To: design team
Subject: kick-off, small pneumatic hold-down toggle clamp

Customers who build drilling, gluing and test fixtures want an air-operated version of the small hand clamps they use now. We need a miniature pneumatic hold-down toggle clamp that presses a part down through a soft pad, then swings its arm clear for loading. We expect to sell 8,000 a year. We own our tooling, so tools that pay back at that volume are acceptable. It is a mid-priced product: cost matters, but not ahead of a reliable lock.

**Fit**
- Four M4 screws at 16.0 by 23.9 mm, the front row 4.6 mm behind the front edge of a seat 25.4 mm long and 38.1 mm wide.
- The fixture plate runs on behind the seat, so nothing there may dip below its plane. Some customers bolt the clamp under a plate.
- At most 45 mm wide without hoses and their fittings, 175 mm long when closed, counting any bend in the rear hose, and 85 mm high when open.
- At most 250 g.

**Work**
- Pad centre adjustable from 8 to 19 mm ahead of the seat, and pad face from 6 mm below to 7 mm above the seat plane.
- Press with 413 N at the longest setting on 5 bar, and hold 440 N at the shortest.
- Stay locked if the air fails, and release on 5 bar.
- Open 99°. Each stroke takes under half a second, with no separate flow controls.

**Air and surroundings**
- M5 ports for 4 mm hose. Supply is regulated to 5 bar, but pressure parts must stand 6.9 bar.
- Indoor machine shops, with coolant mist and chips.
- Customers must be able to add position switches later without opening the clamp.
- The air cylinder must be replaceable with hand tools while the clamp stays on its fixture.

**Design reasoning**

Positions are measured rearward from the seat's front edge and up from the seat plane.

**1. The load that sizes everything**

The arm pivots 21.9 mm back and 22.0 mm up. The spindle slot ends 21.7 mm ahead of the seat, beyond the 19 mm asked, so 413 N acts at 43.6 mm and gives 18.0 N m. Holding 440 N at 8 mm gives 440 × 29.9 = 13.2 N m, so the long setting governs.

The link joins the arm 10.3 mm ahead of its pivot. It carries 18,000 / 10.3 = 1,750 N in compression, the lever carries the same in tension, and the arm pivot takes about 1,335 N.

**2. A lock that holds without air but still lets go**

The lever is 25.9 mm long and the link 12.7 mm. They line up as the arm closes, then the lever goes 2° further, which carries the rod pin 0.9 mm past centre. Pad load then drives the linkage harder onto its stop.

- *Stop in the cylinder:* this loses. The 0.9 mm would depend on rod, piston, head, trunnions and bracket, and on a soft bumper.
- *Stop in the linkage:* the lower edge of the link's web lands on the arm. The piston still has 2.0 mm free.

More overtravel would need more pull to release. At 5 bar the rod side gives 356 mm² × 0.5 = 178 N. I estimate release at 84 N with fresh grease, 110 N after a dwell and 136 N dry. The pins must stay greased.

**3. Cylinder bore, set by force and width**

A 22.2 mm bore pushes with 387 mm² × 0.5 = 194 N, and takes 7/8 inch seals. Pushing closes the clamp because that side is stronger.

- A 16 mm bore pushes with only 101 N, while I estimate that 143 N only just gives 413 N at the pad.
- A 19.1 mm bore gives that 143 N, and pulls with 127 N. This is too little once friction rises: 413 N then takes about 143 × 413 / 373 = 158 N of push, and dry pins take 136 N of pull.
- A 25 mm bore needs a head of about 27.7 mm. With the same bearings the bracket becomes 40.9 mm wide, too much for its 38.1 mm seat, and the rear cap clears the seat plane by only 0.6 mm.

The 22.2 mm bore covers both, with 194 N and 178 N. Bushing flanges of only 3.95 mm keep the bracket within its 38.1 mm seat.

The instructions tell customers to set the spindle at 3.7 bar with fresh grease, where 387 mm² × 0.37 = 143 N locks only about 413 N at the longest reach. Set at 5 bar, 194 N of push could lock 560 N, and dry pins would then take 136 × 560 / 413 = 184 N to release, more than the rod side has.

**4. Where the cylinder rocks**

The cylinder must rock about 24° as the lever swings.

- *Pivot at the rear cap:* it would sit about 115 mm back, so the bracket would run 90 mm beyond the seat.
- *Trunnions in the front head:* they sit 49.6 mm back, on two ears of a short channel. This wins.

At 27.2 mm up, the rear cap clears the seat plane by 2.0 mm at its lowest. Studs of 6.3 mm run in oil-filled bronze bushings, whose noses centre the head with 0.15 mm a side.

**5. Linkage from strip**

Milled blocks and a slotted bar would work, but they take machine time on every clamp. At 8,000 a year, progressive dies suit the bracket, base halves, arm halves, cheeks, link and washers.

- **Arm:** two 1.9 mm halves of half-hard 304, welded at the tail and spread into a 5.6 mm slot. Beside the link hole, 13,750 N mm × 4.47 / 142 mm⁴ = 433 MPa, against a yield of 760. Bends stay at 35° for this temper.
- **Cheeks:** the same strip, bowed 1.5 mm over the rivet heads. Straight cheeks set that far out would raise the rod pin's bending arm from 2.05 to 3.55 mm. Tension plus bending at the bow is 58 + 272 = 330 MPa.
- **Base halves:** quarter-hard 304, which yields at 515 MPa. Eighth-hard yields at 380, too little for the 434 MPa that a spindle set at 5 bar could bring at the front screw. Half-hard would be too stiff, because both have a square bend, and the left one a pressed-out lug that stops the open lever. Bend and lug are to be tried in this strip before the dies are finished.
- **Link:** mild steel, folded soft, then case hardened. Its lower eyes bear 1,750 / (2 × 1.9 × 3.15) = 146 MPa.
- **Pins:** case-hardened 16MnCr5. The link rivet bends most: 874 N × 2.05 / 3.07 mm³ = 584 MPa, over a core that yields at 850.

Only the rivets' hollow ends are rolled over, so their shanks don't swell and the joints stay free.

**6. Pad reach and height**

An M5 spindle slides in the slot between two lipped washers, which stop the arm halves spreading. The pad face can be set from 7.9 mm below to 8.8 mm above the seat plane. The pad has only 1.2 mm of 80 Shore A neoprene under the spindle head, because a soft pad would use up the toggle's travel before force builds. The brief asks for a soft one, so the buyer must still say whether this hardness spares customers' parts.

**7. Air, speed and sensing**

Drillings of 0.6 mm behind both ports limit the piston to an intended 110 mm/s. The rear port has an adjustable elbow that adds 13.6 mm and turns the hose sideways. I estimate 40 mm for a straight fitting and its hose bend, and only some 30 mm is free.

The piston carries a magnet ring, and the tube is 304 stainless so that strapped-on switches can sense it. The ends are aluminium: their 12.3 cm³ in steel would add about 63 g and break the mass limit. Bought parts are the seals, bumpers, magnet ring, nuts and elbow. There is no wiring.

**Making**

- Stamp the strip parts; ream pivot holes after forming or welding.
- Buy the bracket strip zinc coated, since the riveted linkage can't go through a bath.
- Turn the head, cap, piston, rod and spacer.
- Cut the tube from drawn stock and hone it.
- Cold head the pins, studs and both spindles; sinter the bushes.
- Mould a pad on each spindle head.

**Assembly and service**

1. Fit seal, bush, O-ring and bumper to the front head. Pass the rod through thread first, so its eye never reaches the seal lip.
2. Add piston, tube and rear cap; roll both tube ends into their grooves.
3. Weld the arm halves and rivet on the link.
4. Press the base halves onto the spacer, then rivet in the arm and cheeks.
5. Spot weld the feet into the bracket over four jig pins.
6. Press in the bushings, place the cylinder and screw in the studs.
7. Fit the rod pin, spindle and elbow, then check the lock with the air vented.

To change the cylinder, remove the rod pin's lock nut, the pin and the two studs. This takes 2 and 3 mm keys and a 5.5 mm spanner.

**Check against the brief**

| Target | Verdict |
|---|---|
| Screw pattern and seat | Met, also under a plate: the lock doesn't rely on weight |
| Nothing below the plane behind the seat | Met, 2.0 mm clear |
| Width 45 mm | Met, 39.1 |
| Closed length 175 mm | Met, about 157 at the longest setting |
| Open height 85 mm | Met, about 75 with the pad lowest and furthest out |
| Mass 250 g | Met, about 202 as modelled; to be weighed |
| Pad reach and height | Met, with the second spindle for high work at 8 to 12 mm reach: see below |
| 413 N at 5 bar | Met by estimate: takes 158 of 194 N of push at higher friction; to be tested |
| Hold 440 N | Moment is below the design load; air-off hold to be tested |
| Release on 5 bar | Met by estimate with the spindle set at 3.7 bar: dry pins take 136 of 178 N; to be tested |
| Opening 99° | Met, 99° as drawn, with the lever on its lug |
| Stroke under 0.5 s | To be tested; 22.5 / 110 = 0.2 s intended |
| M5 ports | Met; the 4 mm hose fittings are the customer's |
| 6.9 bar | Tube met at 7 MPa hoop stress, where soft 304 yields at about 205; rolled joints to be tested |
| Coolant mist and chips | To be tested; linkage pins have no seals |
| Switches later | Magnet fitted; switching to be tested |
| Cylinder change | Met |
| Mid-range price | Not costed; the dies' payback at 8,000 a year is to be worked out too |

Weak spots:

- With the customer's elbow in the front port at most 9 mm high, the open spindle clears it at every height from 12 mm reach outward. Between 8 and 12 mm, with the pad above the seat plane, the 33.5 mm spindle can strike it. For this range a second spindle, 26 mm long and with its own pad, comes in the box; it isn't in the model yet. Its pad face goes down to 0.4 mm below the seat plane before its end is flush with the nut. At 8 mm reach and 7 mm up, its open tail passes 21.4 mm above the cylinder's axis, and the elbow's top lies at 11.65 + 9 = 20.65 mm.
- I estimate 320 MPa in the base at the front screw with 413 N locked, against a yield of 515. A spindle set at 5 bar could bring 320 × 194 / 143 = 434 MPa there, and 584 × 560 / 413 = 792 MPa in the link rivet, against 850. At 6.9 bar these would reach about 600 and 1,090, so the linkage depends on the 5 bar regulator. The brief promises that regulator, and asks only pressure parts to stand 6.9 bar.
- Yield isn't the whole limit, as the load returns at every clamping. The brief gives no life, so we need a number of cycles, and then a fatigue sum for arm, base and link rivet before release.
- The spindle is set on one part. A thinner part gets less than 413 N, and a thicker one needs more pull to release. The thickness range we can allow must be worked out from the linkage's stiffness.
- The arm closes with force on anything under it. The fixture must guard it, and only a closed guard's switch or a two-hand valve may let in the closing air.

design.py (build123d, millimetres) builds the pieces and their assembly, and ends with product, the parts list, where each made piece names the folder of its shop programs. Its other words: bodies: what moves as one, the first standing still; joins: how the copies of a body hold; joints: a tree, each at 0 in the pose drawn; after: joints that move first; holds_by: the pair that keeps a setting, or hand, or load; stops: copies that meet at the end of a range; loops: pins that close a linkage; order: each copy with the way it comes from, and how far; show: about six seconds of the product at work; stands: false if it is held, hung or bolted down; mounted: what a wall, door or bench holds; comes_out: pulls right out; carries: the load of its use; yearly: how many are made in a year; spec: the ratings, loads, sizes and flows of such a product; drives: what moves each axis; tools: tool points with their payload. Part 1 of 2:

FILE: design.py
"""Miniature pneumatic hold-down toggle clamp: 22.2 bore, 99 degrees of opening, 440 N of hold.

The clamp's own frame has its origin in the middle of the mounting face's front edge, X rearward, Y across and Z away
from that face."""
import math

from build123d import *


# ---- Pose
HEIGHT = 41.1  # of the mounting face
ARM_ANGLE = 9
SPINDLE_X = -21.0  # near the outer end of the slot
PAD_Z = -7.6  # the pad's face, arm closed

# ---- Toggle linkage, as (X, Z)
ARM_PIVOT = Vector(21.9, 22.0)
LEVER_PIVOT = Vector(11.6, 8.8)
TRUNNION = Vector(49.6, 27.2)
CRANK = 10.3  # arm pivot to link rivet
LINK_LENGTH, LEVER_LENGTH = 12.7, 25.9
OPENING = 99
OVERTRAVEL = 2  # degrees of the lever past dead centre: enough to outlast the pins' play under load, few enough for the rod side to pull it back
SHEET = 1.9  # 14 gauge
BEND_R = 1.9
SIDE_PLAY = 0.15  # at each side of a fork
PIVOT_HOLE, PIN_HOLE, PIVOT_PLAY = 3.2, 4.0, 0.05  # in the arm and in the lever; the pins go in with MoS2 grease

# ---- Bracket; the mounting face takes four M4 screws
BASE_LENGTH = 25.4
BRACKET_WIDTH = 38.1
BRACKET_SHEET = 1.5
BRACKET_BEND_R = 1.2
MOUNT_HOLE, MOUNT_EDGE_R = 4.3, 0.4
MOUNT_PITCH = (16.0, 23.9)
MOUNT_FRONT = 4.6
EAR_R = 6.35
EAR_FRONT_Z = 10.6
EAR_FRONT_R = 6
EAR_REAR_Z = 4.8
EAR_REAR_R = 1
EAR_HOLE = 9.0

# ---- Base halves
FOOT_REACH, FOOT_CORNER = 16.3, 3.2
BASE_EAR_R, BASE_FRONT_Z = 3.5, 5.8
LUG_D, LUG_HEIGHT = 2.6, 1.1  # half-sheared stop for the open lever
LUG_ALONG = 7.5  # from the lever's pivot
SPACER_D, SPACER_HOLE, SPACER_SPIGOT = 7.0, 5.5, 1.8
SPACER_BORE = 4.05  # the press closes it to the lever's hole size at both spigots
FOOT_WELD_D = 5  # spot weld to the bracket, between a foot's holes

# ---- Arm
ARM_HEIGHT = 8.0
ARM_UNDERSIDE = 17.3
ARM_REACH = 25.9
SLOT_WIDTH = 5.6
SLOT_INNER, SLOT_LENGTH = -2.6, 19.1  # where the spindle meets the joggle, and its travel to the nose
JOGGLE_ANGLE, NOSE_ANGLE = 35, 35  # shallow bends, for half-hard strip
TAIL_TAPER_X = 15
WELD_X, WELD_D, WELD_DENT = 4.4, 2.4, 0.15

# ---- Lever cheeks and link
CHEEK_WIDTH = 8.0
BOW, BOW_ANGLE = 1.5, 26  # the cheeks bow out round the rivet heads
BOW_FROM, BOW_TO = 7.6, 22.2  # from the lever's pivot
LINK_BEND_R, LINK_EYE_R, LINK_HEAD_R = 1.0, 3.3, 3.6
WEB_FRONT = 6.5  # the link's web, ahead of its pins
WEB_TO = 11.3  # from the link rivet

# ---- Semi-tubular rivets and the rod pin
RIVET_HEAD_RIM, RIVET_HEAD_H, RIVET_HEAD_R = 1.1, 1.0, 0.6
RIVET_ROLL_RIM, RIVET_ROLL_H = 0.9, 0.6
RIVET_WALL, RIVET_HOLLOW = 0.45, 0.6
PIN_HEAD_D, PIN_HEAD_H = 6.0, 1.4
PIN_KEY, PIN_SOCKET = 2, 1.6
PIN_THREAD, PIN_PITCH = 3, 0.5
PIN_RELIEF_D, PIN_RELIEF = 2.3, 0.8
LOCK_NUT_AF, LOCK_NUT_H, LOCK_NUT_HEX = 5.5, 4.0, 2.4  # ISO 10511 M3
CROWN_BORE, CROWN_DEPTH, CROWN_NICK = 4.2, 0.3, 0.3  # the rim that is staked over the nylon ring

# ---- Spindle, M5 x 0.8
M5, M5_PITCH = 5, 0.8
SPINDLE_LENGTH = 33.5
SPINDLE_HEAD_D, SPINDLE_HEAD_H = 8.5, 2.0
PAD_D, PAD_FACE_D, PAD_HEIGHT, PAD_EDGE_R = 11.0, 10.2, 5.0, 0.8
PAD_FLOOR = 1.2  # rubber over the head: about 2000 N/mm, stiff enough for the toggle to lock its rated force
GATE_D, GATE_DEPTH = 0.8, 0.1  # the mould's mark in the pad's face
JAM_NUT_AF, JAM_NUT_H = 8, 2.5  # ISO 4035 M5
WASHER_D, WASHER_SHEET, WASHER_HOLE = 14.6, 1.0, 5.3
WASHER_BEND_R = 0.5
LIP_GAP, LIP_HEIGHT = 10.1, 2.55
LIP_ROOT, LIP_TIP = 9.0, 7.6  # lengths at the end of the bend and at the edge

# ---- Trunnions
BUSHING_FLANGE_D, FLANGE_LENGTH, BUSHING_BORE = 12.7, 3.95, 6.35
BUSHING_PROUD = 0.2
PUNCH_LAND = 0.15  # beside the flange's chamfer
THRUST_D, THRUST_DRAFT = 8.5, 10  # the bushing's nose, which meets the head
TRUNNION_SPAN = 39.1
STUD_D = 6.3
STUD_SIZE, STUD_PITCH, STUD_THREAD = 4, 0.5, 4.5  # M4 x 0.5
STUD_KEY, STUD_SOCKET, STUD_MOUTH = 3, 3, 3.8
PRESS = 0.04

# ---- Cylinder; lengths run rearward from the trunnion
BORE, TUBE_D = 22.2, 24.4
TUBE_FROM, TUBE_TO = 6.5, 61.0
ROLL_DEPTH, ROLL_RAMP, ROLL_LIP = 0.6, 0.6, 1.5  # each tube end is rolled into a groove
SEAL_LEAD, ROD_LEAD = 20, 1.0  # degrees of each lead-in that a seal passes, and its length on the rod
HEAD_D, HEAD_FRONT = 24.9, -8.4
CAP_D, CAP_BACK = 23.7, 65.7
EDGE = 0.6
LEAD_IN = 0.3
SPIGOT_D, SPIGOT_LENGTH = 22.15, 6.8
RING_BORE, RING_CORD = 19.5, 1.5
RING_GROOVE_D, RING_GROOVE_W, RING_AT = 19.8, 2.0, 4.3
SEAT_D, SEAT_DEPTH = 6.5, 0.5  # spot faces of the studs
PORT_SEAT_D, PORT_SEAT_DEPTH = 8, 0.8  # gasket seat of the front port, M5 x 0.8 to ISO 16030
CROSS_HOLE_FLOOR = 4.4  # from the axis
PORT_DEPTH, PORT_THREAD = 9.0, 6.0  # rear port, M5 x 0.8 to ISO 16030
RESTRICTOR = 0.6  # holds the piston to 110 mm/s
AIRWAY_D = 7.2  # round the rod
GLAND_D, GLAND_DEPTH, BUSH_LENGTH = 9.5, 5.4, 3.2
ROD_BUSH_BORE, ROD_D = 6.35, 6.3
ROD_NOSE, ROD_FLAT, ROD_CHAMFER = 3.6, 6.6, 1.6  # ahead of and behind the pin
ROD_THREAD, ROD_RELIEF_D, ROD_RELIEF = 9, 3.8, 2.0  # M5 x 0.8
PISTON_D, PISTON_LENGTH, PISTON_LAND = 22.0, 14, 1.2
PISTON_THREAD, PISTON_HOLE = 10.4, 12  # blind, so that no air passes along it
CUP_GROOVE_D, CUP_GROOVE_W, CUP_HEIGHT = 17.4, 2.8, 2.4
ROD_CUP_HEIGHT, CUP_SQUEEZE = 2.0, 0.2
MAGNET_D, MAGNET_BORE, MAGNET_W, MAGNET_SPLIT = 21.7, 17.4, 3.0, 0.5
MAGNET_GROOVE_W = 3.2
BUMPER_D, BUMPER_BORE, BUMPER_H, BUMPER_SEAT = 13, 8, 2.0, 0.8
VENT_W, VENT_DEPTH = 1.5, 0.7

# ---- Adjustable elbow, M5 x 0.8 both ways
ELBOW_SQUARE, ELBOW_REACH, ELBOW_CHAMFER = 8.8, 8.2, 2.0
ELBOW_INLET = 4.2
ELBOW_COLLAR_D, ELBOW_COLLAR_H = 7.5, 2.0
ELBOW_HEAD_AF, ELBOW_HEAD_H = 7, 3.8
ELBOW_SLOT_W, ELBOW_SLOT_DEPTH, ELBOW_SLOT_TURN = 1.2, 1.2, -50
ELBOW_THREAD, ELBOW_BORE, ELBOW_WAY, ELBOW_GALLERY = 4.5, 5.1, 2.2, (6.8, 4.0)
GASKET_D, GASKET_H = 7.4, 0.5


def sin(degrees):
    return math.sin(math.radians(degrees))


def tan(degrees):
    return math.tan(math.radians(degrees))


def polar(length, lean):
    """A step that leans rearward from upright."""
    return Vector(0, length).rotate(Axis.Z, -lean)


def lean_of(step):
    return math.degrees(math.atan2(step.X, step.Y))


def corner_angle(a, b, opposite):
    return math.degrees(math.acos((a * a + b * b - opposite * opposite) / (2 * a * b)))


def tangent_point(start, centre, radius, side):
    """Where a line from start touches a circle; side 1 passes it on the left."""
    step = centre - Vector(start)
    return centre + polar(radius, lean_of(step) - side * (90 + math.degrees(math.asin(radius / step.length))))


def linkage(arm_angle):
    """Link rivet and rod pin when the arm is so far open."""
    rivet = ARM_PIVOT + polar(CRANK, arm_angle - 90)
    step = rivet - LEVER_PIVOT
    return rivet, LEVER_PIVOT + polar(LEVER_LENGTH, lean_of(step) + corner_angle(step.length, LEVER_LENGTH, LINK_LENGTH))


# ---- Worked out from the sizes
LINK_RIVET, ROD_PIN = linkage(ARM_ANGLE)
OPEN_RIVET, OPEN_PIN = linkage(OPENING)
LOCKED_PIN = LEVER_PIVOT + polar(LEVER_LENGTH, -OVERTRAVEL)
ROD_OUT, ROD_OPEN, ROD_LOCKED = ((pin - TRUNNION).length for pin in (ROD_PIN, OPEN_PIN, LOCKED_PIN))
OPEN_LEAN = lean_of(OPEN_PIN - LEVER_PIVOT)
LUG = LEVER_PIVOT + polar(LUG_ALONG, OPEN_LEAN) + polar((CHEEK_WIDTH + LUG_D) / 2, OPEN_LEAN + 90)

ARM_TOP = ARM_UNDERSIDE + ARM_HEIGHT - ARM_PIVOT.Y  # over the pivot
ARM_BOTTOM = ARM_TOP - ARM_HEIGHT
LINK_OVER = math.asin(LEVER_LENGTH / LINK_LENGTH * sin(OVERTRAVEL))
WEB_FROM = (ARM_TOP + WEB_FRONT * math.sin(LINK_OVER)) / math.cos(LINK_OVER)  # past dead centre, the web's edge lands on the arm

FORK_IN = SHEET + SIDE_PLAY  # base and link straddle the arm's tail
FORK_OUT = FORK_IN + SHEET
CHEEK_IN = FORK_OUT + SIDE_PLAY
CHEEK_OUT = CHEEK_IN + SHEET
RIVET_D = PIVOT_HOLE - PIVOT_PLAY
PIN_D = PIN_HOLE - PIVOT_PLAY
MOUNT_HOLES = [(MOUNT_FRONT + x, side * MOUNT_PITCH[1] / 2) for x in (0, MOUNT_PITCH[0]) for side in (-1, 1)]
LIP_FROM = LIP_GAP / 2 - WASHER_BEND_R
EAR_IN = BRACKET_WIDTH / 2 - BRACKET_SHEET
SEAT_AT = HEAD_D / 2 - SEAT_DEPTH
PORT_AT = HEAD_D / 2 - PORT_SEAT_DEPTH
THRUST_LENGTH = EAR_IN - FLANGE_LENGTH - HEAD_D / 2 - SIDE_PLAY
STUD_LENGTH = TRUNNION_SPAN / 2 - SEAT_AT
STUD_HOLE = (SEAT_D, SEAT_AT, STUD_SIZE, STUD_PITCH)
PORT_HOLE = (PORT_SEAT_D, PORT_AT, M5, M5_PITCH)
CROSS_HOLES = [((0, 1, 0), STUD_HOLE), ((1, 0, 0), PORT_HOLE), ((0, -1, 0), STUD_HOLE)]
TUBE_FLARE = ROLL_LIP * tan(SEAL_LEAD)  # until it is rolled, the tube's mouth is 23.3: wider than O-rings (22.8) and lips (22.6)
ROD_SHOULDER_D = ROD_D - 2 * ROD_LEAD * tan(SEAL_LEAD)  # 5.6, inside the rod seal's lip
HEAD_BACK = TUBE_FROM + SPIGOT_LENGTH
CAP_FRONT = TUBE_TO - SPIGOT_LENGTH
ROD_LENGTH = ROD_OPEN + CAP_FRONT + BUMPER_SEAT - BUMPER_H - PISTON_LENGTH  # pin to shoulder: open, the piston meets the rear bumper
CUP_AT = (PISTON_LENGTH - CUP_GROOVE_W) / 2 - PISTON_LAND  # from the piston's middle

# Middle lines of the bent strips, as (along, across)
ARM_SIDE = (SLOT_WIDTH + SHEET) / 2
SLOT_OUTER = SLOT_INNER - SLOT_LENGTH
JOGGLE_APEX = SLOT_INNER + (M5 + SHEET) / 2 / sin(JOGGLE_ANGLE)
NOSE_APEX = SLOT_OUTER - (M5 + SHEET) / 2 / sin(NOSE_ANGLE)
NOSE_TIP = SHEET / 2 * sin(NOSE_ANGLE) - ARM_REACH
ARM_LINE = [(x - ARM_PIVOT.X, across) for x, across in (
    (ARM_PIVOT.X + ARM_TOP, SHEET / 2), (JOGGLE_APEX - SHEET / 2 / tan(JOGGLE_ANGLE), SHEET / 2), (JOGGLE_APEX - ARM_SIDE / tan(JOGGLE_ANGLE), ARM_SIDE),
    (NOSE_APEX + ARM_SIDE / tan(NOSE_ANGLE), ARM_SIDE), (NOSE_TIP, (NOSE_TIP - NOSE_APEX) * tan(NOSE_ANGLE)))]
BOW_RUN = BOW / tan(BOW_ANGLE)
CHEEK_LINE = [(along, SHEET / 2 + across) for along, across in (
    (-CHEEK_WIDTH / 2, 0), (BOW_FROM, 0), (BOW_FROM + BOW_RUN, BOW), (BOW_TO - BOW_RUN, BOW), (BOW_TO, 0), (LEVER_LENGTH + CHEEK_WIDTH / 2, 0))]

LOW = (Align.CENTER, Align.CENTER, Align.MIN)
HIGH = (Align.CENTER, Align.CENTER, Align.MAX)


def bent_section(plane, middle_line, sheet, bend_r):
    """The section of a strip of one thickness, bent along its middle line."""
    with BuildSketch() as section:
        with BuildLine():
            FilletPolyline(*middle_line, radius=bend_r + sheet / 2)
        trace(line_width=sheet)
    return plane * section.sketch


def nearest(vertices, point):
    return vertices.sort_by_distance(Vector(point))[0]


def ear_outline():
    """The bracket from the side."""
    front, rear = (0, EAR_FRONT_Z), (BASE_LENGTH, EAR_REAR_Z)
    with BuildSketch() as ear:
        Polygon((0, 0), (BASE_LENGTH, 0), rear, tangent_point(rear, TRUNNION, EAR_R, -1), tangent_point(front, TRUNNION, EAR_R, 1), front, align=None)
        with Locations(TRUNNION):
            Circle(EAR_R)
        fillet(nearest(ear.vertices(), front), EAR_FRONT_R)
        fillet(nearest(ear.vertices(), rear), EAR_REAR_R)
    return ear.sketch


def make_bracket():
    """Channel whose two ears carry the cylinder."""
    side, floor, top = EAR_IN + BRACKET_SHEET / 2, BRACKET_SHEET / 2, TRUNNION.Y + 2 * EAR_R
    channel = bent_section(Plane.YZ, [(-side, top), (-side, floor), (side, floor), (side, top)], BRACKET_SHEET, BRACKET_BEND_R)
    ear = Plane.XZ * ear_outline()
    with BuildPart() as bracket:
        extrude(channel, amount=TRUNNION.X + 2 * EAR_R, dir=(1, 0, 0))
        extrude(ear, amount=BRACKET_WIDTH, both=True, mode=Mode.INTERSECT)
        with Locations(*MOUNT_HOLES):
            Hole(MOUNT_HOLE / 2)
        fillet(bracket.edges().filter_by(GeomType.CIRCLE).group_by(Axis.Z)[0], MOUNT_EDGE_R)
        with Locations(Plane.XZ * Pos(TRUNNION)):
            Hole(EAR_HOLE / 2)
    return bracket.part


def upright_outline():
    """A base half from the side."""
    front = (0, BASE_FRONT_Z)
    with BuildSketch() as upright:
        Polygon((0, BRACKET_SHEET), (BASE_LENGTH, BRACKET_SHEET), (BASE_LENGTH, ARM_PIVOT.Y), tangent_point(front, ARM_PIVOT, BASE_EAR_R, 1), front, align=None)
        with Locations(ARM_PIVOT):
            Circle(BASE_EAR_R)
    return upright.sketch


def make_base_right():
    """Upright with a foot that is spot welded in the bracket, on the same holes."""
    wall, foot = FORK_IN + SHEET / 2, BRACKET_SHEET + SHEET / 2
    angle = bent_section(Plane.YZ, [(FOOT_REACH, foot), (wall, foot), (wall, ARM_PIVOT.Y + 2 * BASE_EAR_R)], SHEET, BEND_R)
    upright = Plane.XZ * upright_outline()
    with BuildPart() as base:
        extrude(angle, amount=BASE_LENGTH, dir=(1, 0, 0))
        extrude(upright, amount=BRACKET_WIDTH, both=True, mode=Mode.INTERSECT)
        fillet(base.edges().filter_by(Axis.Z).group_by(Axis.Y)[-1], FOOT_CORNER)
        with Locations(*[hole for hole in MOUNT_HOLES if hole[1] > 0]):
            Hole(MOUNT_HOLE / 2)
        with Locations(Plane.XZ * Pos(ARM_PIVOT)):
            Hole(PIVOT_HOLE / 2)
        with Locations(Plane.XZ * Pos(LEVER_PIVOT)):
            Hole(SPACER_HOLE / 2)
        # dent of the weld; a flat electrode leaves the mounting face unmarked
        with Locations((MOUNT_FRONT + MOUNT_PITCH[0] / 2, MOUNT_PITCH[1] / 2, BRACKET_SHEET + SHEET)):
            Cylinder(FOOT_WELD_D / 2, WELD_DENT, align=HIGH, mode=Mode.SUBTRACT)
    return base.part


def make_base_left():
    """The other hand, with the lug that stops the open lever."""
    right = make_base_right()
    with BuildPart() as base:
        mirror(right, about=Plane.XZ)
        with Locations(Plane.XZ.offset(FORK_OUT) * Pos(LUG)):
            Cylinder(LUG_D / 2, LUG_HEIGHT, align=LOW)
        with Locations(Plane.XZ.offset(FORK_IN) * Pos(LUG)):
            Cylinder(LUG_D / 2, LUG_HEIGHT, align=LOW, mode=Mode.SUBTRACT)
    return base.part


def make_spacer():
    """Bush of the lever's rivet: its spigots are pressed into the uprights, and its collar keeps them apart"""
    with BuildPart() as spacer:
        Cylinder((SPACER_HOLE + PRESS) / 2, 2 * (FORK_IN + SPACER_SPIGOT))
        chamfer(spacer.edges().filter_by(GeomType.CIRCLE), LEAD_IN)
        Cylinder(SPACER_D / 2, 2 * FORK_IN)
        Hole(SPACER_BORE / 2)
    return spacer.part


def arm_outline(length):
    """An arm half from the side, about its pivot."""
    taper = (TAIL_TAPER_X - ARM_PIVOT.X, ARM_BOTTOM)
    with BuildSketch() as side:
        Polygon((-length, ARM_TOP), (-length, ARM_BOTTOM), taper, tangent_point(taper, Vector(), ARM_TOP, -1), (0, ARM_TOP), align=None)
        Circle(ARM_TOP)
    return side.sketch


def make_arm_right():
    """Half of the U-bar: tail, joggle, slot side and turned-in nose. The origin is the arm's pivot."""
    strip = bent_section(Plane.XY, ARM_LINE, SHEET, BEND_R)
    side = Plane.XZ * arm_outline(ARM_PIVOT.X + ARM_REACH + 1)
    with BuildPart() as arm:
        extrude(strip, amount=ARM_HEIGHT, both=True)
        extrude(side, amount=SLOT_WIDTH, both=True, mode=Mode.INTERSECT)
        with Locations(Plane.XZ, Plane.XZ * Pos(-CRANK, 0)):
            Hole(PIVOT_HOLE / 2)
        # dent of the spot weld that joins the two tails
        with Locations(Plane.XZ.offset(-SHEET) * Pos(WELD_X - ARM_PIVOT.X, ARM_TOP - ARM_HEIGHT / 2)):
            Cylinder(WELD_D / 2, WELD_DENT, align=LOW, mode=Mode.SUBTRACT)
    return arm.part


def make_arm_left():
    right = make_arm_right()
    with BuildPart() as arm:
        mirror(right, about=Plane.XZ)
    return arm.part


def make_lever_cheek():
    """Along x from the lever's pivot, inner face on z = 0."""
    strip = bent_section(Plane.XZ, CHEEK_LINE, SHEET, BEND_R)
    with BuildPart() as cheek:
        extrude(strip, amount=CHEEK_WIDTH, both=True)
        with BuildSketch():
            with Locations((LEVER_LENGTH / 2, 0)):
                SlotCenterToCenter(LEVER_LENGTH, CHEEK_WIDTH)
        extrude(amount=2 * SHEET + BOW, both=True, mode=Mode.INTERSECT)
        with Locations((0, 0), (LEVER_LENGTH, 0)):
            Hole(PIN_HOLE / 2)
    return cheek.part


def link_outline(front):
    """One side of the link, about its lower eye, with the band that runs forward to the web."""
    head = Vector(0, LINK_LENGTH)
    flare = math.degrees(math.asin((LINK_HEAD_R - LINK_EYE_R) / LINK_LENGTH))
    with BuildSketch() as side:
        Circle(LINK_EYE_R)
        with Locations(head):
            Circle(LINK_HEAD_R)
        Polygon(polar(LINK_EYE_R, 90 + flare), head + polar(LINK_HEAD_R, 90 + flare), head + polar(LINK_HEAD_R, -90 - flare), polar(LINK_EYE_R, -90 - flare), align=None)
        with Locations((0, WEB_FROM)):
            Rectangle(front, WEB_TO - WEB_FROM, align=(Align.MAX, Align.MIN))
    return side.sketch


def make_link():
    """U-shaped toggle link, along z from its rivet; the lower edge of its web is the stop past centre."""
    wall, web, back = FORK_IN + SHEET / 2, SHEET / 2 - WEB_FRONT, 2 * LINK_HEAD_R
    fork = bent_section(Plane.XY, [(back, -wall), (web, -wall), (web, wall), (back, wall)], SHEET, LINK_BEND_R)
    side = Plane.XZ * link_outline(WEB_FRONT + 1)
    with BuildPart() as link:
        extrude(fork, amount=2 * LINK_LENGTH, both=True)
        extrude(side, amount=CHEEK_OUT, both=True, mode=Mode.INTERSECT)
        with Locations(Plane.XZ):
            Hole(PIVOT_HOLE / 2)
        with Locations(Plane.XZ * Pos(0, LINK_LENGTH)):
            Hole(PIN_HOLE / 2)
    return link.part


def rivet(shank, grip):
    """Semi-tubular rivet as set: only the hollow end is rolled over, so the shank doesn't swell and the joint stays free."""
    with BuildPart() as pin:
        Cylinder(shank / 2 + RIVET_HEAD_RIM, RIVET_HEAD_H, align=LOW)
        fillet(pin.edges().sort_by(Axis.Z)[-1], RIVET_HEAD_R)
        Cylinder(shank / 2, grip, align=HIGH)
        with Locations((0, 0, -grip)):
            Cylinder(shank / 2 + RIVET_ROLL_RIM, RIVET_ROLL_H, align=HIGH)
        with Locations((0, 0, RIVET_HOLLOW - grip)):
            Cylinder(shank / 2 - RIVET_WALL, RIVET_HOLLOW + RIVET_ROLL_H, align=HIGH, mode=Mode.SUBTRACT)
        fillet(pin.edges().group_by(Axis.Z)[0], RIVET_ROLL_H - 0.1)
    return pin.part


def make_short_rivet():
    return rivet(RIVET_D, 2 * FORK_OUT)


def make_long_rivet():
    return rivet(PIN_D, 2 * CHEEK_OUT)


def make_rod_pin():
    """Shoulder pin: the lock nut seats on the shoulder, and comes off when the cylinder is changed."""
    with BuildPart() as pin:
        Cylinder(PIN_HEAD_D / 2, PIN_HEAD_H, align=LOW)
        fillet(pin.edges().sort_by(Axis.Z)[-1], RIVET_HEAD_R)
        Cylinder(PIN_D / 2, 2 * CHEEK_OUT, align=HIGH)
        Cylinder(PIN_RELIEF_D / 2, 2 * CHEEK_OUT + PIN_RELIEF, align=HIGH)
        with Locations((0, 0, -2 * CHEEK_OUT - PIN_RELIEF)):
            Cylinder(PIN_THREAD / 2, LOCK_NUT_H - PIN_RELIEF, align=HIGH)
        chamfer(pin.edges().sort_by(Axis.Z)[0], LEAD_IN)
        with BuildSketch(Plane.XY.offset(PIN_HEAD_H)):
            RegularPolygon(PIN_KEY / 2, 6, major_radius=False)
        extrude(amount=-PIN_SOCKET, mode=Mode.SUBTRACT)
    return pin.part


def hexagon_blank(across, height):
    """Hexagon with its corners turned off at 30 degrees, on z = 0."""
    face, corner = 0.48 * across, 0.6 * across
    drop = (corner - face) * tan(30)
    with BuildPart() as blank:
        with BuildSketch(Plane.XZ):
            Polygon((0, 0), (face, 0), (corner, drop), (corner, height - drop), (face, height), (0, height), align=None)
        revolve(axis=Axis.Z)
        with BuildSketch():
            RegularPolygon(across / 2, 6, major_radius=False)
        extrude(amount=height, mode=Mode.INTERSECT)
    return blank.part


def make_lock_nut():
    blank = hexagon_blank(LOCK_NUT_AF, LOCK_NUT_HEX)
    with BuildPart() as nut:
        add(blank)
        Cylinder(LOCK_NUT_AF / 2 - 0.05, LOCK_NUT_H, align=LOW)
        fillet(nut.edges().sort_by(Axis.Z)[-1], 0.5)
        with Locations((0, 0, LOCK_NUT_H)):
            CounterBoreHole(PIN_THREAD / 2, CROWN_BORE / 2, CROWN_DEPTH)
            with PolarLocations(LOCK_NUT_AF / 2, 6):
                Box(LOCK_NUT_AF - PIN_THREAD, CROWN_NICK, CROWN_NICK / 2, align=HIGH, mode=Mode.SUBTRACT)
    return nut.part


def make_jam_nut():
    blank = hexagon_blank(JAM_NUT_AF, JAM_NUT_H)
    with BuildPart() as nut:
        add(blank)
        Hole(M5 / 2)
    return nut.part


def make_spindle():
    """The origin is under the head."""
    with BuildPart() as spindle:
        Cylinder(SPINDLE_HEAD_D / 2, SPINDLE_HEAD_H, align=HIGH)
        fillet(spindle.edges().filter_by(GeomType.CIRCLE), LEAD_IN)
        Cylinder((M5 - 0.65 * M5_PITCH) / 2, M5_PITCH, align=LOW)  # the rolled thread runs out under the head
        with Locations((0, 0, M5_PITCH)):
            Cylinder(M5 / 2, SPINDLE_LENGTH - M5_PITCH, align=LOW)
        chamfer(spindle.edges().sort_by(Axis.Z)[-1], EDGE)
    return spindle.part


def pad_body():
    with BuildPart() as body:
        Cone(PAD_FACE_D / 2, PAD_D / 2, PAD_HEIGHT, align=LOW)
        fillet(body.edges().sort_by(Axis.Z)[0], PAD_EDGE_R)
        Cone(GATE_D / 2, GATE_D / 2 - GATE_DEPTH, GATE_DEPTH, align=LOW, mode=Mode.SUBTRACT)
    return body.part


def make_pad():
    """Hard neoprene, moulded over the spindle's head; its face is on z = 0."""
    body, spindle = pad_body(), make_spindle()
    with BuildPart() as pad:
        add(body)
        with Locations((0, 0, PAD_FLOOR + SPINDLE_HEAD_H)):
            add(spindle, mode=Mode.SUBTRACT)
    return pad.part


def make_flanged_washer():
    """The nut's face is on z = 0; two lips straddle the arm and keep it from spreading."""
    chord = 2 * math.sqrt((WASHER_D / 2) ** 2 - LIP_FROM ** 2)
    fold = Plane.XZ * Pos(0, WASHER_SHEET + WASHER_BEND_R, -LIP_FROM)
    cuts = [fold * Rot(90 * k / 4, 0, 0) * Pos(0, -WASHER_BEND_R - WASHER_SHEET / 2) * Rectangle(chord + (LIP_ROOT - chord) * k / 4, WASHER_SHEET) for k in range(5)]
    edge = Pos(0, (LIP_GAP + WASHER_SHEET) / 2, LIP_HEIGHT) * Rectangle(LIP_TIP, WASHER_SHEET)
    with BuildPart() as washer:
        loft(cuts)
        loft([cuts[-1], edge])
        mirror(about=Plane.XZ)
        with BuildSketch():
            Circle(WASHER_D / 2)
            Rectangle(WASHER_D, 2 * LIP_FROM, mode=Mode.INTERSECT)
        extrude(amount=WASHER_SHEET)
        Hole(WASHER_HOLE / 2)
    return washer.part


def make_trunnion_bushing():
    """Pressed into the ear from the inside. The nose on its flange, below z = 0, locates the cylinder sideways, and the head keeps it in the ear."""
    rim = BUSHING_FLANGE_D / 2 - PUNCH_LAND
    with BuildPart() as bushing:
        Cylinder(BUSHING_FLANGE_D / 2, FLANGE_LENGTH - LEAD_IN, align=HIGH)
        with Locations((0, 0, -FLANGE_LENGTH)):
            Cone(rim - LEAD_IN, rim, LEAD_IN, align=LOW)
            Cone(THRUST_D / 2, THRUST_D / 2 + THRUST_LENGTH * tan(THRUST_DRAFT), THRUST_LENGTH, align=HIGH)
        Cylinder((EAR_HOLE + PRESS) / 2, BRACKET_SHEET + BUSHING_PROUD, align=LOW)
        Hole(BUSHING_BORE / 2)
        rims = bushing.edges().filter_by(GeomType.CIRCLE).group_by(Axis.Z)
        chamfer([rims[0].sort_by(SortBy.RADIUS)[0], *rims[-1]], LEAD_IN)
    return bushing.part


def make_trunnion_stud():
    """The origin is the shoulder that seats on the head."""
    with BuildPart() as stud:
        Cylinder(STUD_D / 2, STUD_LENGTH, align=LOW)
        fillet(stud.edges().sort_by(Axis.Z)[-1], EDGE)
        Cylinder(STUD_SIZE / 2, STUD_THREAD, align=HIGH)
        chamfer(stud.edges().sort_by(Axis.Z)[0], LEAD_IN)
        with BuildSketch(Plane.XY.offset(STUD_LENGTH)):
            RegularPolygon(STUD_KEY / 2, 6, major_radius=False)
        extrude(amount=-STUD_SOCKET, mode=Mode.SUBTRACT)
        with Locations((0, 0, STUD_LENGTH)):
            Cone(0, STUD_MOUTH / 2, STUD_MOUTH / 2, align=HIGH, mode=Mode.SUBTRACT)
    return stud.part


def spigot_profile(shoulder, way):
    """(radius, z) from a cap's shoulder into the tube: the groove for the rolled end, the O-ring's groove, a lead-in."""
    r, roll, ring = SPIGOT_D / 2, BORE / 2 - ROLL_DEPTH, RING_GROOVE_D / 2
    near, far = RING_AT - RING_GROOVE_W / 2, RING_AT + RING_GROOVE_W / 2
    return [(radius, shoulder + way * along) for radius, along in (
        (roll, 0), (roll, ROLL_LIP), (r, ROLL_LIP + ROLL_RAMP), (r, near), (ring, near), (ring, far), (r, far),
        (r, SPIGOT_LENGTH - LEAD_IN), (r - LEAD_IN, SPIGOT_LENGTH))]


def make_front_head():
    """Along z from the trunnion; the port points to +x. Air runs from the port along the rod to the piston."""
    r = HEAD_D / 2
    with BuildPart() as head:
        with BuildSketch(Plane.XZ):
            Polygon((0, HEAD_FRONT), (r - EDGE, HEAD_FRONT), (r, HEAD_FRONT + EDGE), (r, TUBE_FROM - EDGE), (r - EDGE, TUBE_FROM),
                    *spigot_profile(TUBE_FROM, 1), (0, HEAD_BACK), align=None)
        revolve(axis=Axis.Z)
        with Locations(Plane((0, 0, HEAD_FRONT), z_dir=(0, 0, -1))):
            CounterBoreHole(AIRWAY_D / 2, GLAND_D / 2, GLAND_DEPTH)
            Cone(GLAND_D / 2, GLAND_D / 2 + LEAD_IN, LEAD_IN, align=HIGH, mode=Mode.SUBTRACT)
        with Locations((0, 0, HEAD_BACK)):
            Cylinder(BUMPER_D / 2, BUMPER_SEAT, align=HIGH, mode=Mode.SUBTRACT)
        for way, (seat_d, seat_at, size, pitch) in CROSS_HOLES:
            with Locations(Plane(Vector(way) * seat_at, z_dir=way)):
                Cylinder(seat_d / 2, r - seat_at, align=LOW, mode=Mode.SUBTRACT)
                Cylinder(size / 2, seat_at - CROSS_HOLE_FLOOR - 1.5 * pitch, align=HIGH, mode=Mode.SUBTRACT)
                Cylinder((size - pitch) / 2, seat_at - CROSS_HOLE_FLOOR, align=HIGH, mode=Mode.SUBTRACT)
        with Locations(Plane.YZ):
            Cylinder(RESTRICTOR / 2, PORT_AT, align=LOW, mode=Mode.SUBTRACT)
    return head.part


def make_rear_cap():
    """Along z from the trunnion, with the rear port and its restrictor on the axis."""
    r = CAP_D / 2
    with BuildPart() as cap:
        with BuildSketch(Plane.XZ):
            Polygon((0, CAP_FRONT), *spigot_profile(TUBE_TO, -1)[::-1], (r - EDGE, TUBE_TO), (r, TUBE_TO + EDGE),
                    (r, CAP_BACK - LEAD_IN), (r - LEAD_IN, CAP_BACK), (0, CAP_BACK), align=None)
        revolve(axis=Axis.Z)
        with Locations((0, 0, CAP_FRONT)):
            Cylinder(BUMPER_D / 2, BUMPER_SEAT, align=LOW, mode=Mode.SUBTRACT)
        with Locations((0, 0, CAP_BACK)):
            Cylinder(M5 / 2, PORT_THREAD, align=HIGH, mode=Mode.SUBTRACT)
            Cylinder((M5 - M5_PITCH) / 2, PORT_DEPTH, align=HIGH, mode=Mode.SUBTRACT)
            Hole(RESTRICTOR / 2)
    return cap.part


def make_tube():
    """Honed stainless tube, with both ends as rolled. The seals' lead-in lies within each lip, so the full wall hooks behind the groove's flank."""
    end = [(0, ROLL_DEPTH, TUBE_FLARE), (ROLL_LIP, ROLL_DEPTH, 0), (ROLL_LIP + ROLL_RAMP, 0, 0)]  # from the end, sunk, thinned
    stations = [(TUBE_FROM + along, *rest) for along, *rest in end] + [(TUBE_TO - along, *rest) for along, *rest in end[::-1]]
    with BuildPart() as tube:
        with BuildSketch(Plane.XZ):
            Polygon(*[(TUBE_D / 2 - sunk, z) for z, sunk, _ in stations], *[(BORE / 2 - sunk + thinned, z) for z, sunk, thinned in stations[::-1]], align=None)
        revolve(axis=Axis.Z)
    return tube.part


def make_rod_bush():
    """Oil-filled bronze guide, which also keeps the rod seal in"""
    with BuildPart() as bush:
        Cylinder((GLAND_D + PRESS) / 2, BUSH_LENGTH, align=LOW)
        Hole(ROD_BUSH_BORE / 2)
        chamfer(bush.edges().filter_by(GeomType.CIRCLE), LEAD_IN)
    return bush.part


def make_rod():
    """Along z from its pin: flatted nose, ground shank, a lead-in for the rod seal, M5 end for the piston."""
    r, end = ROD_D / 2, ROD_LENGTH + ROD_THREAD
    with BuildPart() as rod:
        with BuildSketch(Plane.XZ):
            Polygon((0, -ROD_NOSE), (r - ROD_CHAMFER, -ROD_NOSE), (r, ROD_CHAMFER - ROD_NOSE), (r, ROD_LENGTH - ROD_LEAD),
                    (ROD_SHOULDER_D / 2, ROD_LENGTH), (ROD_RELIEF_D / 2, ROD_LENGTH), (ROD_RELIEF_D / 2, ROD_LENGTH + ROD_RELIEF),
                    (M5 / 2, ROD_LENGTH + ROD_RELIEF), (M5 / 2, end - EDGE), (M5 / 2 - EDGE, end), (0, end), align=None)
        revolve(axis=Axis.Z)
        with Locations(*[(0, side * (SHEET + r), ROD_FLAT) for side in (-1, 1)]):
            Box(ROD_D, ROD_D, ROD_FLAT + ROD_NOSE, align=HIGH, mode=Mode.SUBTRACT)
        with Locations(Plane.XZ):
            Hole(PIN_HOLE / 2)
    return rod.part


def make_piston():
    """About its middle: two seal grooves with the magnet's between them"""
    with BuildPart() as piston:
        Cylinder(PISTON_D / 2, PISTON_LENGTH)
        chamfer(piston.edges().filter_by(GeomType.CIRCLE), LEAD_IN)
        with BuildSketch(Plane.XZ):
            with Locations((CUP_GROOVE_D / 2, -CUP_AT), (CUP_GROOVE_D / 2, CUP_AT)):
                Rectangle(PISTON_D, CUP_GROOVE_W, align=(Align.MIN, Align.CENTER))
            with Locations((MAGNET_BORE / 2, 0)):
                Rectangle(PISTON_D, MAGNET_GROOVE_W, align=(Align.MIN, Align.CENTER))
        revolve(axis=Axis.Z, mode=Mode.SUBTRACT)
        with Locations((0, 0, -PISTON_LENGTH / 2)):
            Cylinder(M5 / 2, PISTON_THREAD, align=LOW, mode=Mode.SUBTRACT)
            Cylinder((M5 - M5_PITCH) / 2, PISTON_HOLE, align=LOW, mode=Mode.SUBTRACT)
    return piston.part


def u_cup(inside, outside, height):
    """Lip seal for the room between two diameters, about its middle, lips to +z and spread as moulded."""
    a, b, h = inside / 2, outside / 2, height / 2
    lip = (b - a) / 3
    with BuildPart() as cup:
        with BuildSketch(Plane.XZ):
            Polygon((a, -h), (b, -h), (b + CUP_SQUEEZE, h), (b + CUP_SQUEEZE - lip, h), (b - 1.2 * lip, 0),
                    (a + 1.2 * lip, 0), (a - CUP_SQUEEZE + lip, h), (a - CUP_SQUEEZE, h), align=None)
        revolve(axis=Axis.Z)
    return cup.part


def make_piston_seal():
    return u_cup(CUP_GROOVE_D, BORE, CUP_HEIGHT)


def make_rod_seal():
    return u_cup(ROD_BUSH_BORE, GLAND_D, ROD_CUP_HEIGHT)


def make_o_ring():
    with BuildPart() as ring:
        Torus((RING_BORE + RING_CORD) / 2, RING_CORD / 2)
    return ring.part


def make_magnet_ring():
    """Rubber-bonded ferrite, split to open over the piston's lands, for switches strapped to the tube"""
    with BuildPart() as ring:
        Cylinder(MAGNET_D / 2, MAGNET_W)
        Hole(MAGNET_BORE / 2)
        with Locations((MAGNET_BORE / 2, 0)):
            Box(MAGNET_BORE, MAGNET_SPLIT, MAGNET_W, mode=Mode.SUBTRACT)
    return ring.part


def make_bumper():
    """Vents in its face let air reach the whole piston when it lies there"""
    with BuildPart() as bumper:
        Cylinder(BUMPER_D / 2, BUMPER_H, align=LOW)
        Hole(BUMPER_BORE / 2)
        with Locations((0, 0, BUMPER_H)), PolarLocations(BUMPER_D / 2, 4):
            Box(BUMPER_D - BUMPER_BORE + 1, VENT_W, VENT_DEPTH, align=HIGH, mode=Mode.SUBTRACT)
    return bumper.part


def make_elbow_body():
    """About the stud's middle; the inlet points to +y."""
    half = ELBOW_SQUARE / 2
    with BuildPart() as body:
        with BuildSketch():
            Polygon((0, -half), (half, -half), (half + ELBOW_CHAMFER, ELBOW_CHAMFER - half), (half + ELBOW_CHAMFER, ELBOW_REACH - ELBOW_CHAMFER),
                    (half - 0.1, ELBOW_REACH), (0, ELBOW_REACH), align=None)
        revolve(axis=Axis.Y)
        Box(ELBOW_SQUARE, 2 * ELBOW_REACH, ELBOW_SQUARE, mode=Mode.INTERSECT)
        Hole(ELBOW_BORE / 2)
        Cylinder(ELBOW_GALLERY[0] / 2, ELBOW_GALLERY[1], mode=Mode.SUBTRACT)
        with Locations(Plane((0, ELBOW_REACH, 0), z_dir=(0, 1, 0))):
            CounterBoreHole(ELBOW_WAY / 2, M5 / 2, ELBOW_INLET, depth=ELBOW_REACH)
            Cone(M5 / 2, M5 / 2 + LEAD_IN, LEAD_IN, align=HIGH, mode=Mode.SUBTRACT)
    return body.part


def make_elbow_stud():
    """Hollow stud with a collar and a slotted hexagon; the origin is under the collar."""
    length = ELBOW_SQUARE + 2 * GASKET_H + ELBOW_THREAD
    middle = -GASKET_H - ELBOW_SQUARE / 2
    hexagon = hexagon_blank(ELBOW_HEAD_AF, ELBOW_HEAD_H - ELBOW_COLLAR_H)
    with BuildPart() as stud:
        Cylinder(ELBOW_COLLAR_D / 2, ELBOW_COLLAR_H, align=LOW)
        with Locations((0, 0, ELBOW_COLLAR_H)):
            add(hexagon, rotation=(0, 0, ELBOW_SLOT_TURN))
        Cylinder(M5 / 2, length, align=HIGH)
        with Locations((0, 0, ELBOW_HEAD_H)):
            Box(ELBOW_SLOT_W, ELBOW_COLLAR_D, ELBOW_SLOT_DEPTH, rotation=(0, 0, ELBOW_SLOT_TURN), align=HIGH, mode=Mode.SUBTRACT)
        with Locations((0, 0, middle + ELBOW_WAY)):
            Cylinder(ELBOW_WAY / 2, length, align=HIGH, mode=Mode.SUBTRACT)
        with Locations(Plane.XZ * Pos(0, middle)):
            Hole(ELBOW_WAY / 2 - 0.1)
    return stud.part


def make_elbow_gasket():
    with BuildPart() as gasket:
        Cylinder(GASKET_D / 2, GASKET_H, align=LOW)
        Hole(M5 / 2)
    return gasket.part


# ---- Where the links stand
CLAMP = Pos(0, 0, HEIGHT) * Rot(180, 0, 0)
FLIP = Rot(180, 0, 0)
TO_RIGHT, TO_LEFT = Rot(-90, 0, 0), Rot(90, 0, 0)  # turn z across the clamp


def at(point, lean=0):
    return CLAMP * Pos(point.X, 0, point.Y) * Rot(0, lean, 0)

LEVER_LEAN, LINK_LEAN, CYLINDER_LEAN = lean_of(ROD_PIN - LEVER_PIVOT), lean_of(ROD_PIN - LINK_RIVET), lean_of(TRUNNION - ROD_PIN)
ARM = at(ARM_PIVOT, ARM_ANGLE)
LEVER = at(LEVER_PIVOT, LEVER_LEAN - 90)
LINK = at(LINK_RIVET, LINK_LEAN)
CYLINDER = at(TRUNNION, CYLINDER_LEAN) * Rot(0, 0, 180)
ROD = CYLINDER * Pos(0, 0, -ROD_OUT)
PISTON = ROD * Pos(0, 0, ROD_LENGTH + PISTON_LENGTH / 2)
SPINDLE = ARM * Pos(SPINDLE_X - ARM_PIVOT.X, 0, 0)
PAD = SPINDLE * Pos(0, 0, PAD_Z - ARM_PIVOT.Y)
ELBOW = CYLINDER * Pos(0, 0, CAP_BACK + GASKET_H + ELBOW_SQUARE / 2) * Rot(0, 0, 180)

if __name__ == "__main__":
    cheek, short_rivet = make_lever_cheek(), make_short_rivet()
    washer, jam_nut = make_flanged_washer(), make_jam_nut()
    bushing, stud = make_trunnion_bushing(), make_trunnion_stud()
    piston_seal, o_ring, bumper, gasket = make_piston_seal(), make_o_ring(), make_bumper(), make_elbow_gasket()
    assembly = Compound(children=[
        CLAMP * make_bracket(),  # Bracket-1
        CLAMP * make_base_right(),  # Base right-1
        CLAMP * make_base_left(),  # Base left-1
        at(LEVER_PIVOT) * TO_LEFT * make_spacer(),  # Spacer-1
        *[at(TRUNNION) * side * Pos(0, 0, EAR_IN) * bushing for side in (TO_RIGHT, TO_LEFT)],  # Trunnion bushing
        at(ARM_PIVOT) * TO_RIGHT * Pos(0, 0, FORK_OUT) * short_rivet,  # Short rivet-1
        ARM * make_arm_right(),  # Arm right-1
        ARM * make_arm_left(),  # Arm left-1
        LINK * make_link(),  # Link-1
        LINK * TO_RIGHT * Pos(0, 0, FORK_OUT) * short_rivet,  # Short rivet-2
        *[LEVER * side * Pos(0, 0, CHEEK_IN) * cheek for side in (TO_RIGHT, TO_LEFT)],  # Lever cheek
        LEVER * TO_RIGHT * Pos(0, 0, CHEEK_OUT) * make_long_rivet(),  # Long rivet-1
        at(ROD_PIN) * TO_LEFT * Pos(0, 0, CHEEK_OUT) * make_rod_pin(),  # Rod pin-1
        at(ROD_PIN) * TO_RIGHT * Pos(0, 0, CHEEK_OUT) * make_lock_nut(),  # Lock nut-1
        PAD * Pos(0, 0, PAD_FLOOR + SPINDLE_HEAD_H) * make_spindle(),  # Spindle-1
        PAD * make_pad(),  # Pad-1
        SPINDLE * Pos(0, 0, ARM_BOTTOM - WASHER_SHEET) * washer,  # Flanged washer-1
        SPINDLE * Pos(0, 0, ARM_TOP + WASHER_SHEET) * FLIP * washer,  # Flanged washer-2
        SPINDLE * Pos(0, 0, ARM_BOTTOM - WASHER_SHEET) * FLIP * jam_nut,  # Jam nut-1
        SPINDLE * Pos(0, 0, ARM_TOP + WASHER_SHEET) * jam_nut,  # Jam nut-2
        CYLINDER * make_front_head(),  # Front head-1
        CYLINDER * make_tube(),  # Tube-1
        CYLINDER * make_rear_cap(),  # Rear cap-1
        *[CYLINDER * side * Pos(0, 0, SEAT_AT) * stud for side in (TO_LEFT, TO_RIGHT)],  # Trunnion stud
        CYLINDER * Pos(0, 0, HEAD_FRONT) * make_rod_bush(),  # Rod bush-1
        CYLINDER * Pos(0, 0, HEAD_FRONT + BUSH_LENGTH + ROD_CUP_HEIGHT / 2) * make_rod_seal(),  # Rod seal-1
        *[CYLINDER * Pos(0, 0, z) * o_ring for z in (TUBE_FROM + RING_AT, TUBE_TO - RING_AT)],  # O-ring
        CYLINDER * Pos(0, 0, HEAD_BACK - BUMPER_SEAT) * bumper,  # Bumper-1
        CYLINDER * Pos(0, 0, CAP_FRONT + BUMPER_SEAT) * FLIP * bumper,  # Bumper-2
        ROD * make_rod(),  # Rod-1
        PISTON * make_piston(),  # Piston-1
        *[PISTON * way * Pos(0, 0, CUP_AT - (CUP_GROOVE_W - CUP_HEIGHT) / 2) * piston_seal for way in (FLIP, Pos())],  # Piston seal
        PISTON * make_magnet_ring(),  # Magnet ring-1
        ELBOW * make_elbow_body(),  # Elbow body-1
        *[ELBOW * way * Pos(0, 0, ELBOW_SQUARE / 2) * gasket for way in (FLIP, Pos())],  # Elbow gasket
        ELBOW * Pos(0, 0, ELBOW_SQUARE / 2 + GASKET_H) * make_elbow_stud(),  # Elbow stud-1
    ])


def spot(place, x=0, y=0, z=0):
    return [round(v, 4) for v in (place * Pos(x, y, z)).position]


def way(place, x=0, y=0, z=0):
    return [round(v, 6) for v in (place * Pos(x, y, z)).position - place.position]


def swing(drawn, *ends):
    low, high = sorted(drawn - end for end in ends)
    return [math.floor(10 * low) / 10, math.ceil(10 * high) / 10]


def put(copy, direction, travel):
    return {"put": [copy], "from": direction, "travel": travel}


def thread(male, pitch, start, end, d=M5):
    return {"male": male, "d": d, "pitch": pitch, "from": list(start), "to": list(end)}


def made(name, material, finish, **more):
    return {name: {"folder": name.lower().replace(" ", "_"), "material": material, "finish": finish, **more}}


STAINLESS, PIN_STEEL, ALUMINIUM, BRONZE = "stainless steel 304", "case-hardening steel 16MnCr5", "aluminium 6061-T6", "sintered bronze"
STRIP_TEMPER = "half-hard to ASTM A666, yield 760 MPa at least"  # ordered with the grade, whose name has no temper
BASE_TEMPER = "quarter-hard to ASTM A666, yield 515 MPa at least"  # softer than the arm's, for the foot's square bend and the lug; ordered likewise
CASE_HRC, PIN_CASE, LINK_CASE = 58, 0.2, 0.3
PAD_HARDNESS = "80 Shore A"
ELBOW_NAME = "adjustable elbow fitting M5, 10 bar"
ACROSS, RIGHT, LEFT = [0, 1, 0], way(CLAMP, y=1), way(CLAMP, y=-1)
AFT, FORE = way(CYLINDER, z=1), way(CYLINDER, z=-1)
LOCKED, OPEN = ROD_LOCKED - ROD_OUT, ROD_OPEN - ROD_OUT
BAR, MOST_BAR = 5, 6.9
PISTON_AREA = math.pi * BORE ** 2 / 4
PUSH = round(PISTON_AREA * BAR / 10)
CLAMP_OUTER = 413
THREAD_TRAVEL = ARM_UNDERSIDE - WASHER_SHEET - JAM_NUT_H - PAD_Z - PAD_HEIGHT  # the pad meets the nut
NUT_OFF = PAD_Z + PAD_FLOOR + SPINDLE_HEAD_H + SPINDLE_LENGTH - ARM_UNDERSIDE - ARM_HEIGHT - WASHER_SHEET
THREAD_SPARE = NUT_OFF - JAM_NUT_H  # the spindle's end is flush with the other nut
SLACKED = {"jam nut": 360 * THREAD_SPARE / M5_PITCH}

# No cable, board or sensor is fitted. Supply: air at 5 bar from the fixture's 5/2 valve, which with its dump valve is the stop circuit.
# Elbow inlet -> hollow stud -> rear restrictor -> piston: clamps with 194 N. Front port -> restrictor -> along the rod -> piston: opens with 178 N.
# The spindle is set at 3.7 bar with fresh grease, which locks about 413 N at the longest reach.
# The linkage lies open and closes with force on whatever is under the pad, so the fixture guards it.
# Locked on 413 N, the link carries 1.75 kN and lies on its stop without air. Release takes 84 of the rod's 178 N with greased pins
# (friction 0.1), and 110 after a dwell (0.15); the seals drag with about 8.
product = {
    "name": "Pneumatic hold-down toggle clamp",
    "yearly": 8000,
    "pieces": {
        **made("Bracket", "galvanised steel DX51D", "zinc steel"),  # strip that is spot welded in its zinc: the riveted linkage can't go through a bath
        **made("Base right", STAINLESS, "stainless steel", temper=BASE_TEMPER),
        **made("Base left", STAINLESS, "stainless steel", temper=BASE_TEMPER),
        # Arm halves and cheeks are one cold-rolled strip. With 413 N on the pad the arm bears 435 MPa at the link rivet
        # (on its compressed edge; 340 on the stretched one) and the cheeks 330 at their bows; with the 560 N that a spindle set at 5 bar could lock, 590 and 450
        **made("Arm right", STAINLESS, "stainless steel", temper=STRIP_TEMPER),
        **made("Arm left", STAINLESS, "stainless steel", temper=STRIP_TEMPER),
        **made("Lever cheek", STAINLESS, "stainless steel", temper=STRIP_TEMPER),
        **made("Spacer", "stainless steel 303", "stainless steel"),
        # Folded soft, then case hardened and honed: its eyes bear 145 MPa, and its web is the stop
        **made("Link", "steel DC01", "blackened steel"),
        # All four pins are case hardened and ground, over a core that yields at 850 MPa; hollow ends and thread stay soft.
        # The link rivet bends most: 585 MPa with 413 N on the pad, 792 with 560
        **made("Short rivet", PIN_STEEL, "nickel", set=True),
        **made("Long rivet", PIN_STEEL, "nickel", set=True),
        **made("Rod pin", PIN_STEEL, "nickel", threads=[thread(True, PIN_PITCH, (0, 0, -2 * CHEEK_OUT - PIN_RELIEF), (0, 0, -2 * CHEEK_OUT - LOCK_NUT_H), PIN_THREAD)]),
        **made("Spindle", "cold-heading steel C10C", "zinc steel", threads=[thread(True, M5_PITCH, (0, 0, PAD_HEIGHT), (0, 0, SPINDLE_LENGTH))]),
        **made("Pad", "rubber CR", "#ee2f3c rubber", hardness=PAD_HARDNESS),
        **made("Flanged washer", "steel DC01", "zinc steel"),
        **made("Trunnion bushing", BRONZE, "bronze"),
        **made("Trunnion stud", "bolt steel 23MnB4", "blackened steel", threads=[thread(True, STUD_PITCH, (0, 0, -STUD_PITCH), (0, 0, -STUD_THREAD), STUD_SIZE)]),
        **made("Front head", ALUMINIUM, "aluminium", threads=[
            thread(False, pitch, Vector(out) * seat_at, Vector(out) * (CROSS_HOLE_FLOOR + 1.5 * pitch), size) for out, (_, seat_at, size, pitch) in CROSS_HOLES]),
        **made("Tube", STAINLESS, "stainless steel", set=True),
        **made("Rear cap", ALUMINIUM, "aluminium", threads=[thread(False, M5_PITCH, (0, 0, CAP_BACK), (0, 0, CAP_BACK - PORT_THREAD))]),
        **made("Rod bush", BRONZE, "bronze"),
        **made("Rod", "stainless steel 303", "stainless steel", threads=[thread(True, M5_PITCH, (0, 0, ROD_LENGTH + ROD_RELIEF), (0, 0, ROD_LENGTH + ROD_THREAD))]),
        **made("Piston", ALUMINIUM, "aluminium", threads=[thread(False, M5_PITCH, (0, 0, -PISTON_LENGTH / 2), (0, 0, PISTON_THREAD - PISTON_LENGTH / 2))]),
        "Lock nut": {"bought": "ISO10511 M3"},
        "Jam nut": {"bought": "ISO4035 M5"},
        "O-ring": {"bought": f"ORING {RING_BORE}x{RING_CORD}", "material": "rubber NBR"},
        "Piston seal": {"bought": "U-cup lip seal 7/8 x 11/16 x 3/32 inch, NBR", "material": "rubber NBR", "finish": "black rubber", "grams": 0.4},
        "Rod seal": {"bought": "U-cup lip seal 1/4 x 3/8 x 5/64 inch, NBR", "material": "rubber NBR", "finish": "black rubber", "grams": 0.1},
        "Magnet ring": {"bought": "split flexible piston magnet ring for 7/8 inch bore, nitrile-bonded ferrite", "material": "rubber NBR", "finish": "dark grey rubber", "grams": 1.4},
        "Bumper": {"bought": "vented urethane cylinder bumper 13 x 8 x 2", "material": "TPU", "finish": "#c9c58a rubber", "grams": 0.2},
        "Elbow body": {"bought": ELBOW_NAME, "material": "brass C360", "finish": "nickel", "grams": 6.5,
                       "threads": [thread(False, M5_PITCH, (0, ELBOW_REACH, 0), (0, ELBOW_REACH - ELBOW_INLET, 0))]},
        "Elbow stud": {"bought": ELBOW_NAME, "material": "brass C360", "finish": "nickel", "grams": 3.4,
                       "threads": [thread(True, M5_PITCH, (0, 0, -ELBOW_SQUARE - GASKET_H), (0, 0, -ELBOW_SQUARE - 2 * GASKET_H - ELBOW_THREAD))]},
        "Elbow gasket": {"bought": "nylon sealing washer M5", "material": "PA6", "finish": "#e8dcc8 plastic", "grams": 0.02},
    },
    "bodies": {
        "frame": ["Bracket-1"],
        "cylinder": ["Front head-1", "Tube-1", "Rear cap-1", "Trunnion stud-1", "Trunnion stud-2", "Rod bush-1", "Rod seal-1", "O-ring-1", "O-ring-2",
                     "Bumper-1", "Bumper-2", "Elbow body-1", "Elbow stud-1", "Elbow gasket-1", "Elbow gasket-2"],
        "rod": ["Rod-1", "Piston-1", "Piston seal-1", "Piston seal-2", "Magnet ring-1"],
        "lever": ["Lever cheek-1", "Lever cheek-2", "Long rivet-1", "Rod pin-1", "Lock nut-1"],
        "link": ["Link-1", "Short rivet-2"],
        "arm": ["Arm right-1", "Arm left-1"],
        "spindle seat": ["Flanged washer-1", "Flanged washer-2", "Jam nut-1"],
        "spindle": ["Spindle-1", "Pad-1"],
        "jam nut": ["Jam nut-2"],
    },
    "joins": [
        ["Base left-1", "Bracket-1", "weld"],  # spot welds, while a jig's four pins keep the mounting holes in line
        ["Base right-1", "Bracket-1", "weld"],
        ["Spacer-1", "Base left-1", "press"],
        ["Spacer-1", "Base right-1", "press"],
        ["Arm left-1", "Arm right-1", "weld"],  # spot weld
        ["Short rivet-1", "Base left-1", "stake"],
        ["Short rivet-2", "Link-1", "stake"],
        ["Long rivet-1", "Lever cheek-1", "stake"],  # this cheek lies under the rivet's ready-made head, and the rod pin keeps it in line
        ["Long rivet-1", "Lever cheek-2", "stake"],
        ["Trunnion bushing-1", "Bracket-1", "press"],
        ["Trunnion bushing-2", "Bracket-1", "press"],
        ["Rod bush-1", "Front head-1", "press"],
        ["Tube-1", "Front head-1", "crimp"],
        ["Tube-1", "Rear cap-1", "crimp"],
        ["Bumper-1", "Front head-1", "glue"],
        ["Bumper-2", "Rear cap-1", "glue"],
        ["Piston-1", "Rod-1", "glue"],  # anaerobic compound in the thread
        ["Trunnion stud-1", "Front head-1", "glue"],  # the same, of a grade that a key undoes
        ["Trunnion stud-2", "Front head-1", "glue"],
        ["Pad-1", "Spindle-1", "overmould"],
    ],
    "joints": [
        {"name": "trunnion", "type": "hinge", "on": "frame", "moves": "cylinder", "at": spot(CYLINDER), "axis": ACROSS,
         "range": swing(CYLINDER_LEAN, lean_of(TRUNNION - tangent_point(TRUNNION, LEVER_PIVOT, LEVER_LENGTH, -1)), lean_of(TRUNNION - OPEN_PIN))},
        {"name": "piston", "type": "slide", "on": "cylinder", "moves": "rod", "at": spot(CYLINDER), "axis": FORE, "range": [OPEN, LOCKED]},
        {"name": "lever", "type": "hinge", "on": "frame", "moves": "lever", "at": spot(LEVER), "axis": ACROSS, "range": swing(LEVER_LEAN, -OVERTRAVEL, OPEN_LEAN)},
        {"name": "link", "type": "hinge", "on": "lever", "moves": "link", "at": spot(ROD), "axis": ACROSS,
         "range": swing(LINK_LEAN - LEVER_LEAN, OVERTRAVEL - math.degrees(LINK_OVER), lean_of(OPEN_PIN - OPEN_RIVET) - OPEN_LEAN)},
        {"name": "arm", "type": "hinge", "on": "frame", "moves": "arm", "at": spot(ARM), "axis": RIGHT, "range": [-ARM_ANGLE, OPENING - ARM_ANGLE]},
        # The slot runs up to the base, but work is clamped no nearer than the inner setting, 5.7 ahead of it, where the pad clears at every height
        {"name": "spindle reach", "type": "slide", "on": "arm", "moves": "spindle seat", "at": spot(SPINDLE), "axis": way(ARM, x=1),
         "range": [SLOT_OUTER - SPINDLE_X, SLOT_INNER - SPINDLE_X], "after": SLACKED, "holds_by": ["Flanged washer-2", "Arm right-1"]},
        # The front port takes the user's low elbow, 9 high at most. Open, the tail clears it at every height from 12 ahead of the base outward,
        # and from 8 with the pad up to the mounting face; for higher work there, a second spindle, 26 long, comes in the box
        {"name": "spindle height", "type": "screw", "on": "spindle seat", "moves": "spindle", "at": spot(SPINDLE), "axis": way(ARM, z=1), "pitch": M5_PITCH,
         "range": [-360 * THREAD_SPARE / M5_PITCH, 360 * THREAD_TRAVEL / M5_PITCH], "after": SLACKED, "holds_by": ["Jam nut-1", "Spindle-1"]},
        # While the height is set, a spanner keeps this nut from travelling with the spindle
        {"name": "jam nut", "type": "screw", "on": "spindle", "moves": "jam nut", "at": spot(SPINDLE), "axis": way(ARM, z=1), "pitch": M5_PITCH,
         "range": [0, 360 * (NUT_OFF + M5_PITCH) / M5_PITCH], "comes_out": True, "holds_by": ["Jam nut-2", "Flanged washer-2"]},
    ],
    "loops": [
        {"between": ["rod", "lever"], "at": spot(ROD), "axis": ACROSS},
        {"between": ["link", "arm"], "at": spot(LINK), "axis": ACROSS},
    ],
    "stops": [
        {"joint": "piston", "at": LOCKED, "between": ["Link-1", "Arm right-1"]},
        {"joint": "piston", "at": OPEN, "between": ["Piston-1", "Bumper-2"]},
        {"joint": "piston", "at": OPEN, "between": ["Lever cheek-2", "Base left-1"]},
    ],
    # Rated and peak are the push; the pull is a twelfth less, by the rod's area
    "drives": [{"joint": "piston", "by": ["Tube-1", "Piston-1"], "rated": PUSH, "peak": round(PISTON_AREA * MOST_BAR / 10), "speed": 110, "brake": False}],
    # It lifts nothing: its load is the force under "carries", which the locked toggle holds and the piston doesn't
    "tools": [{"on": "Pad-1", "at": spot(PAD), "payload_kg": 0}],
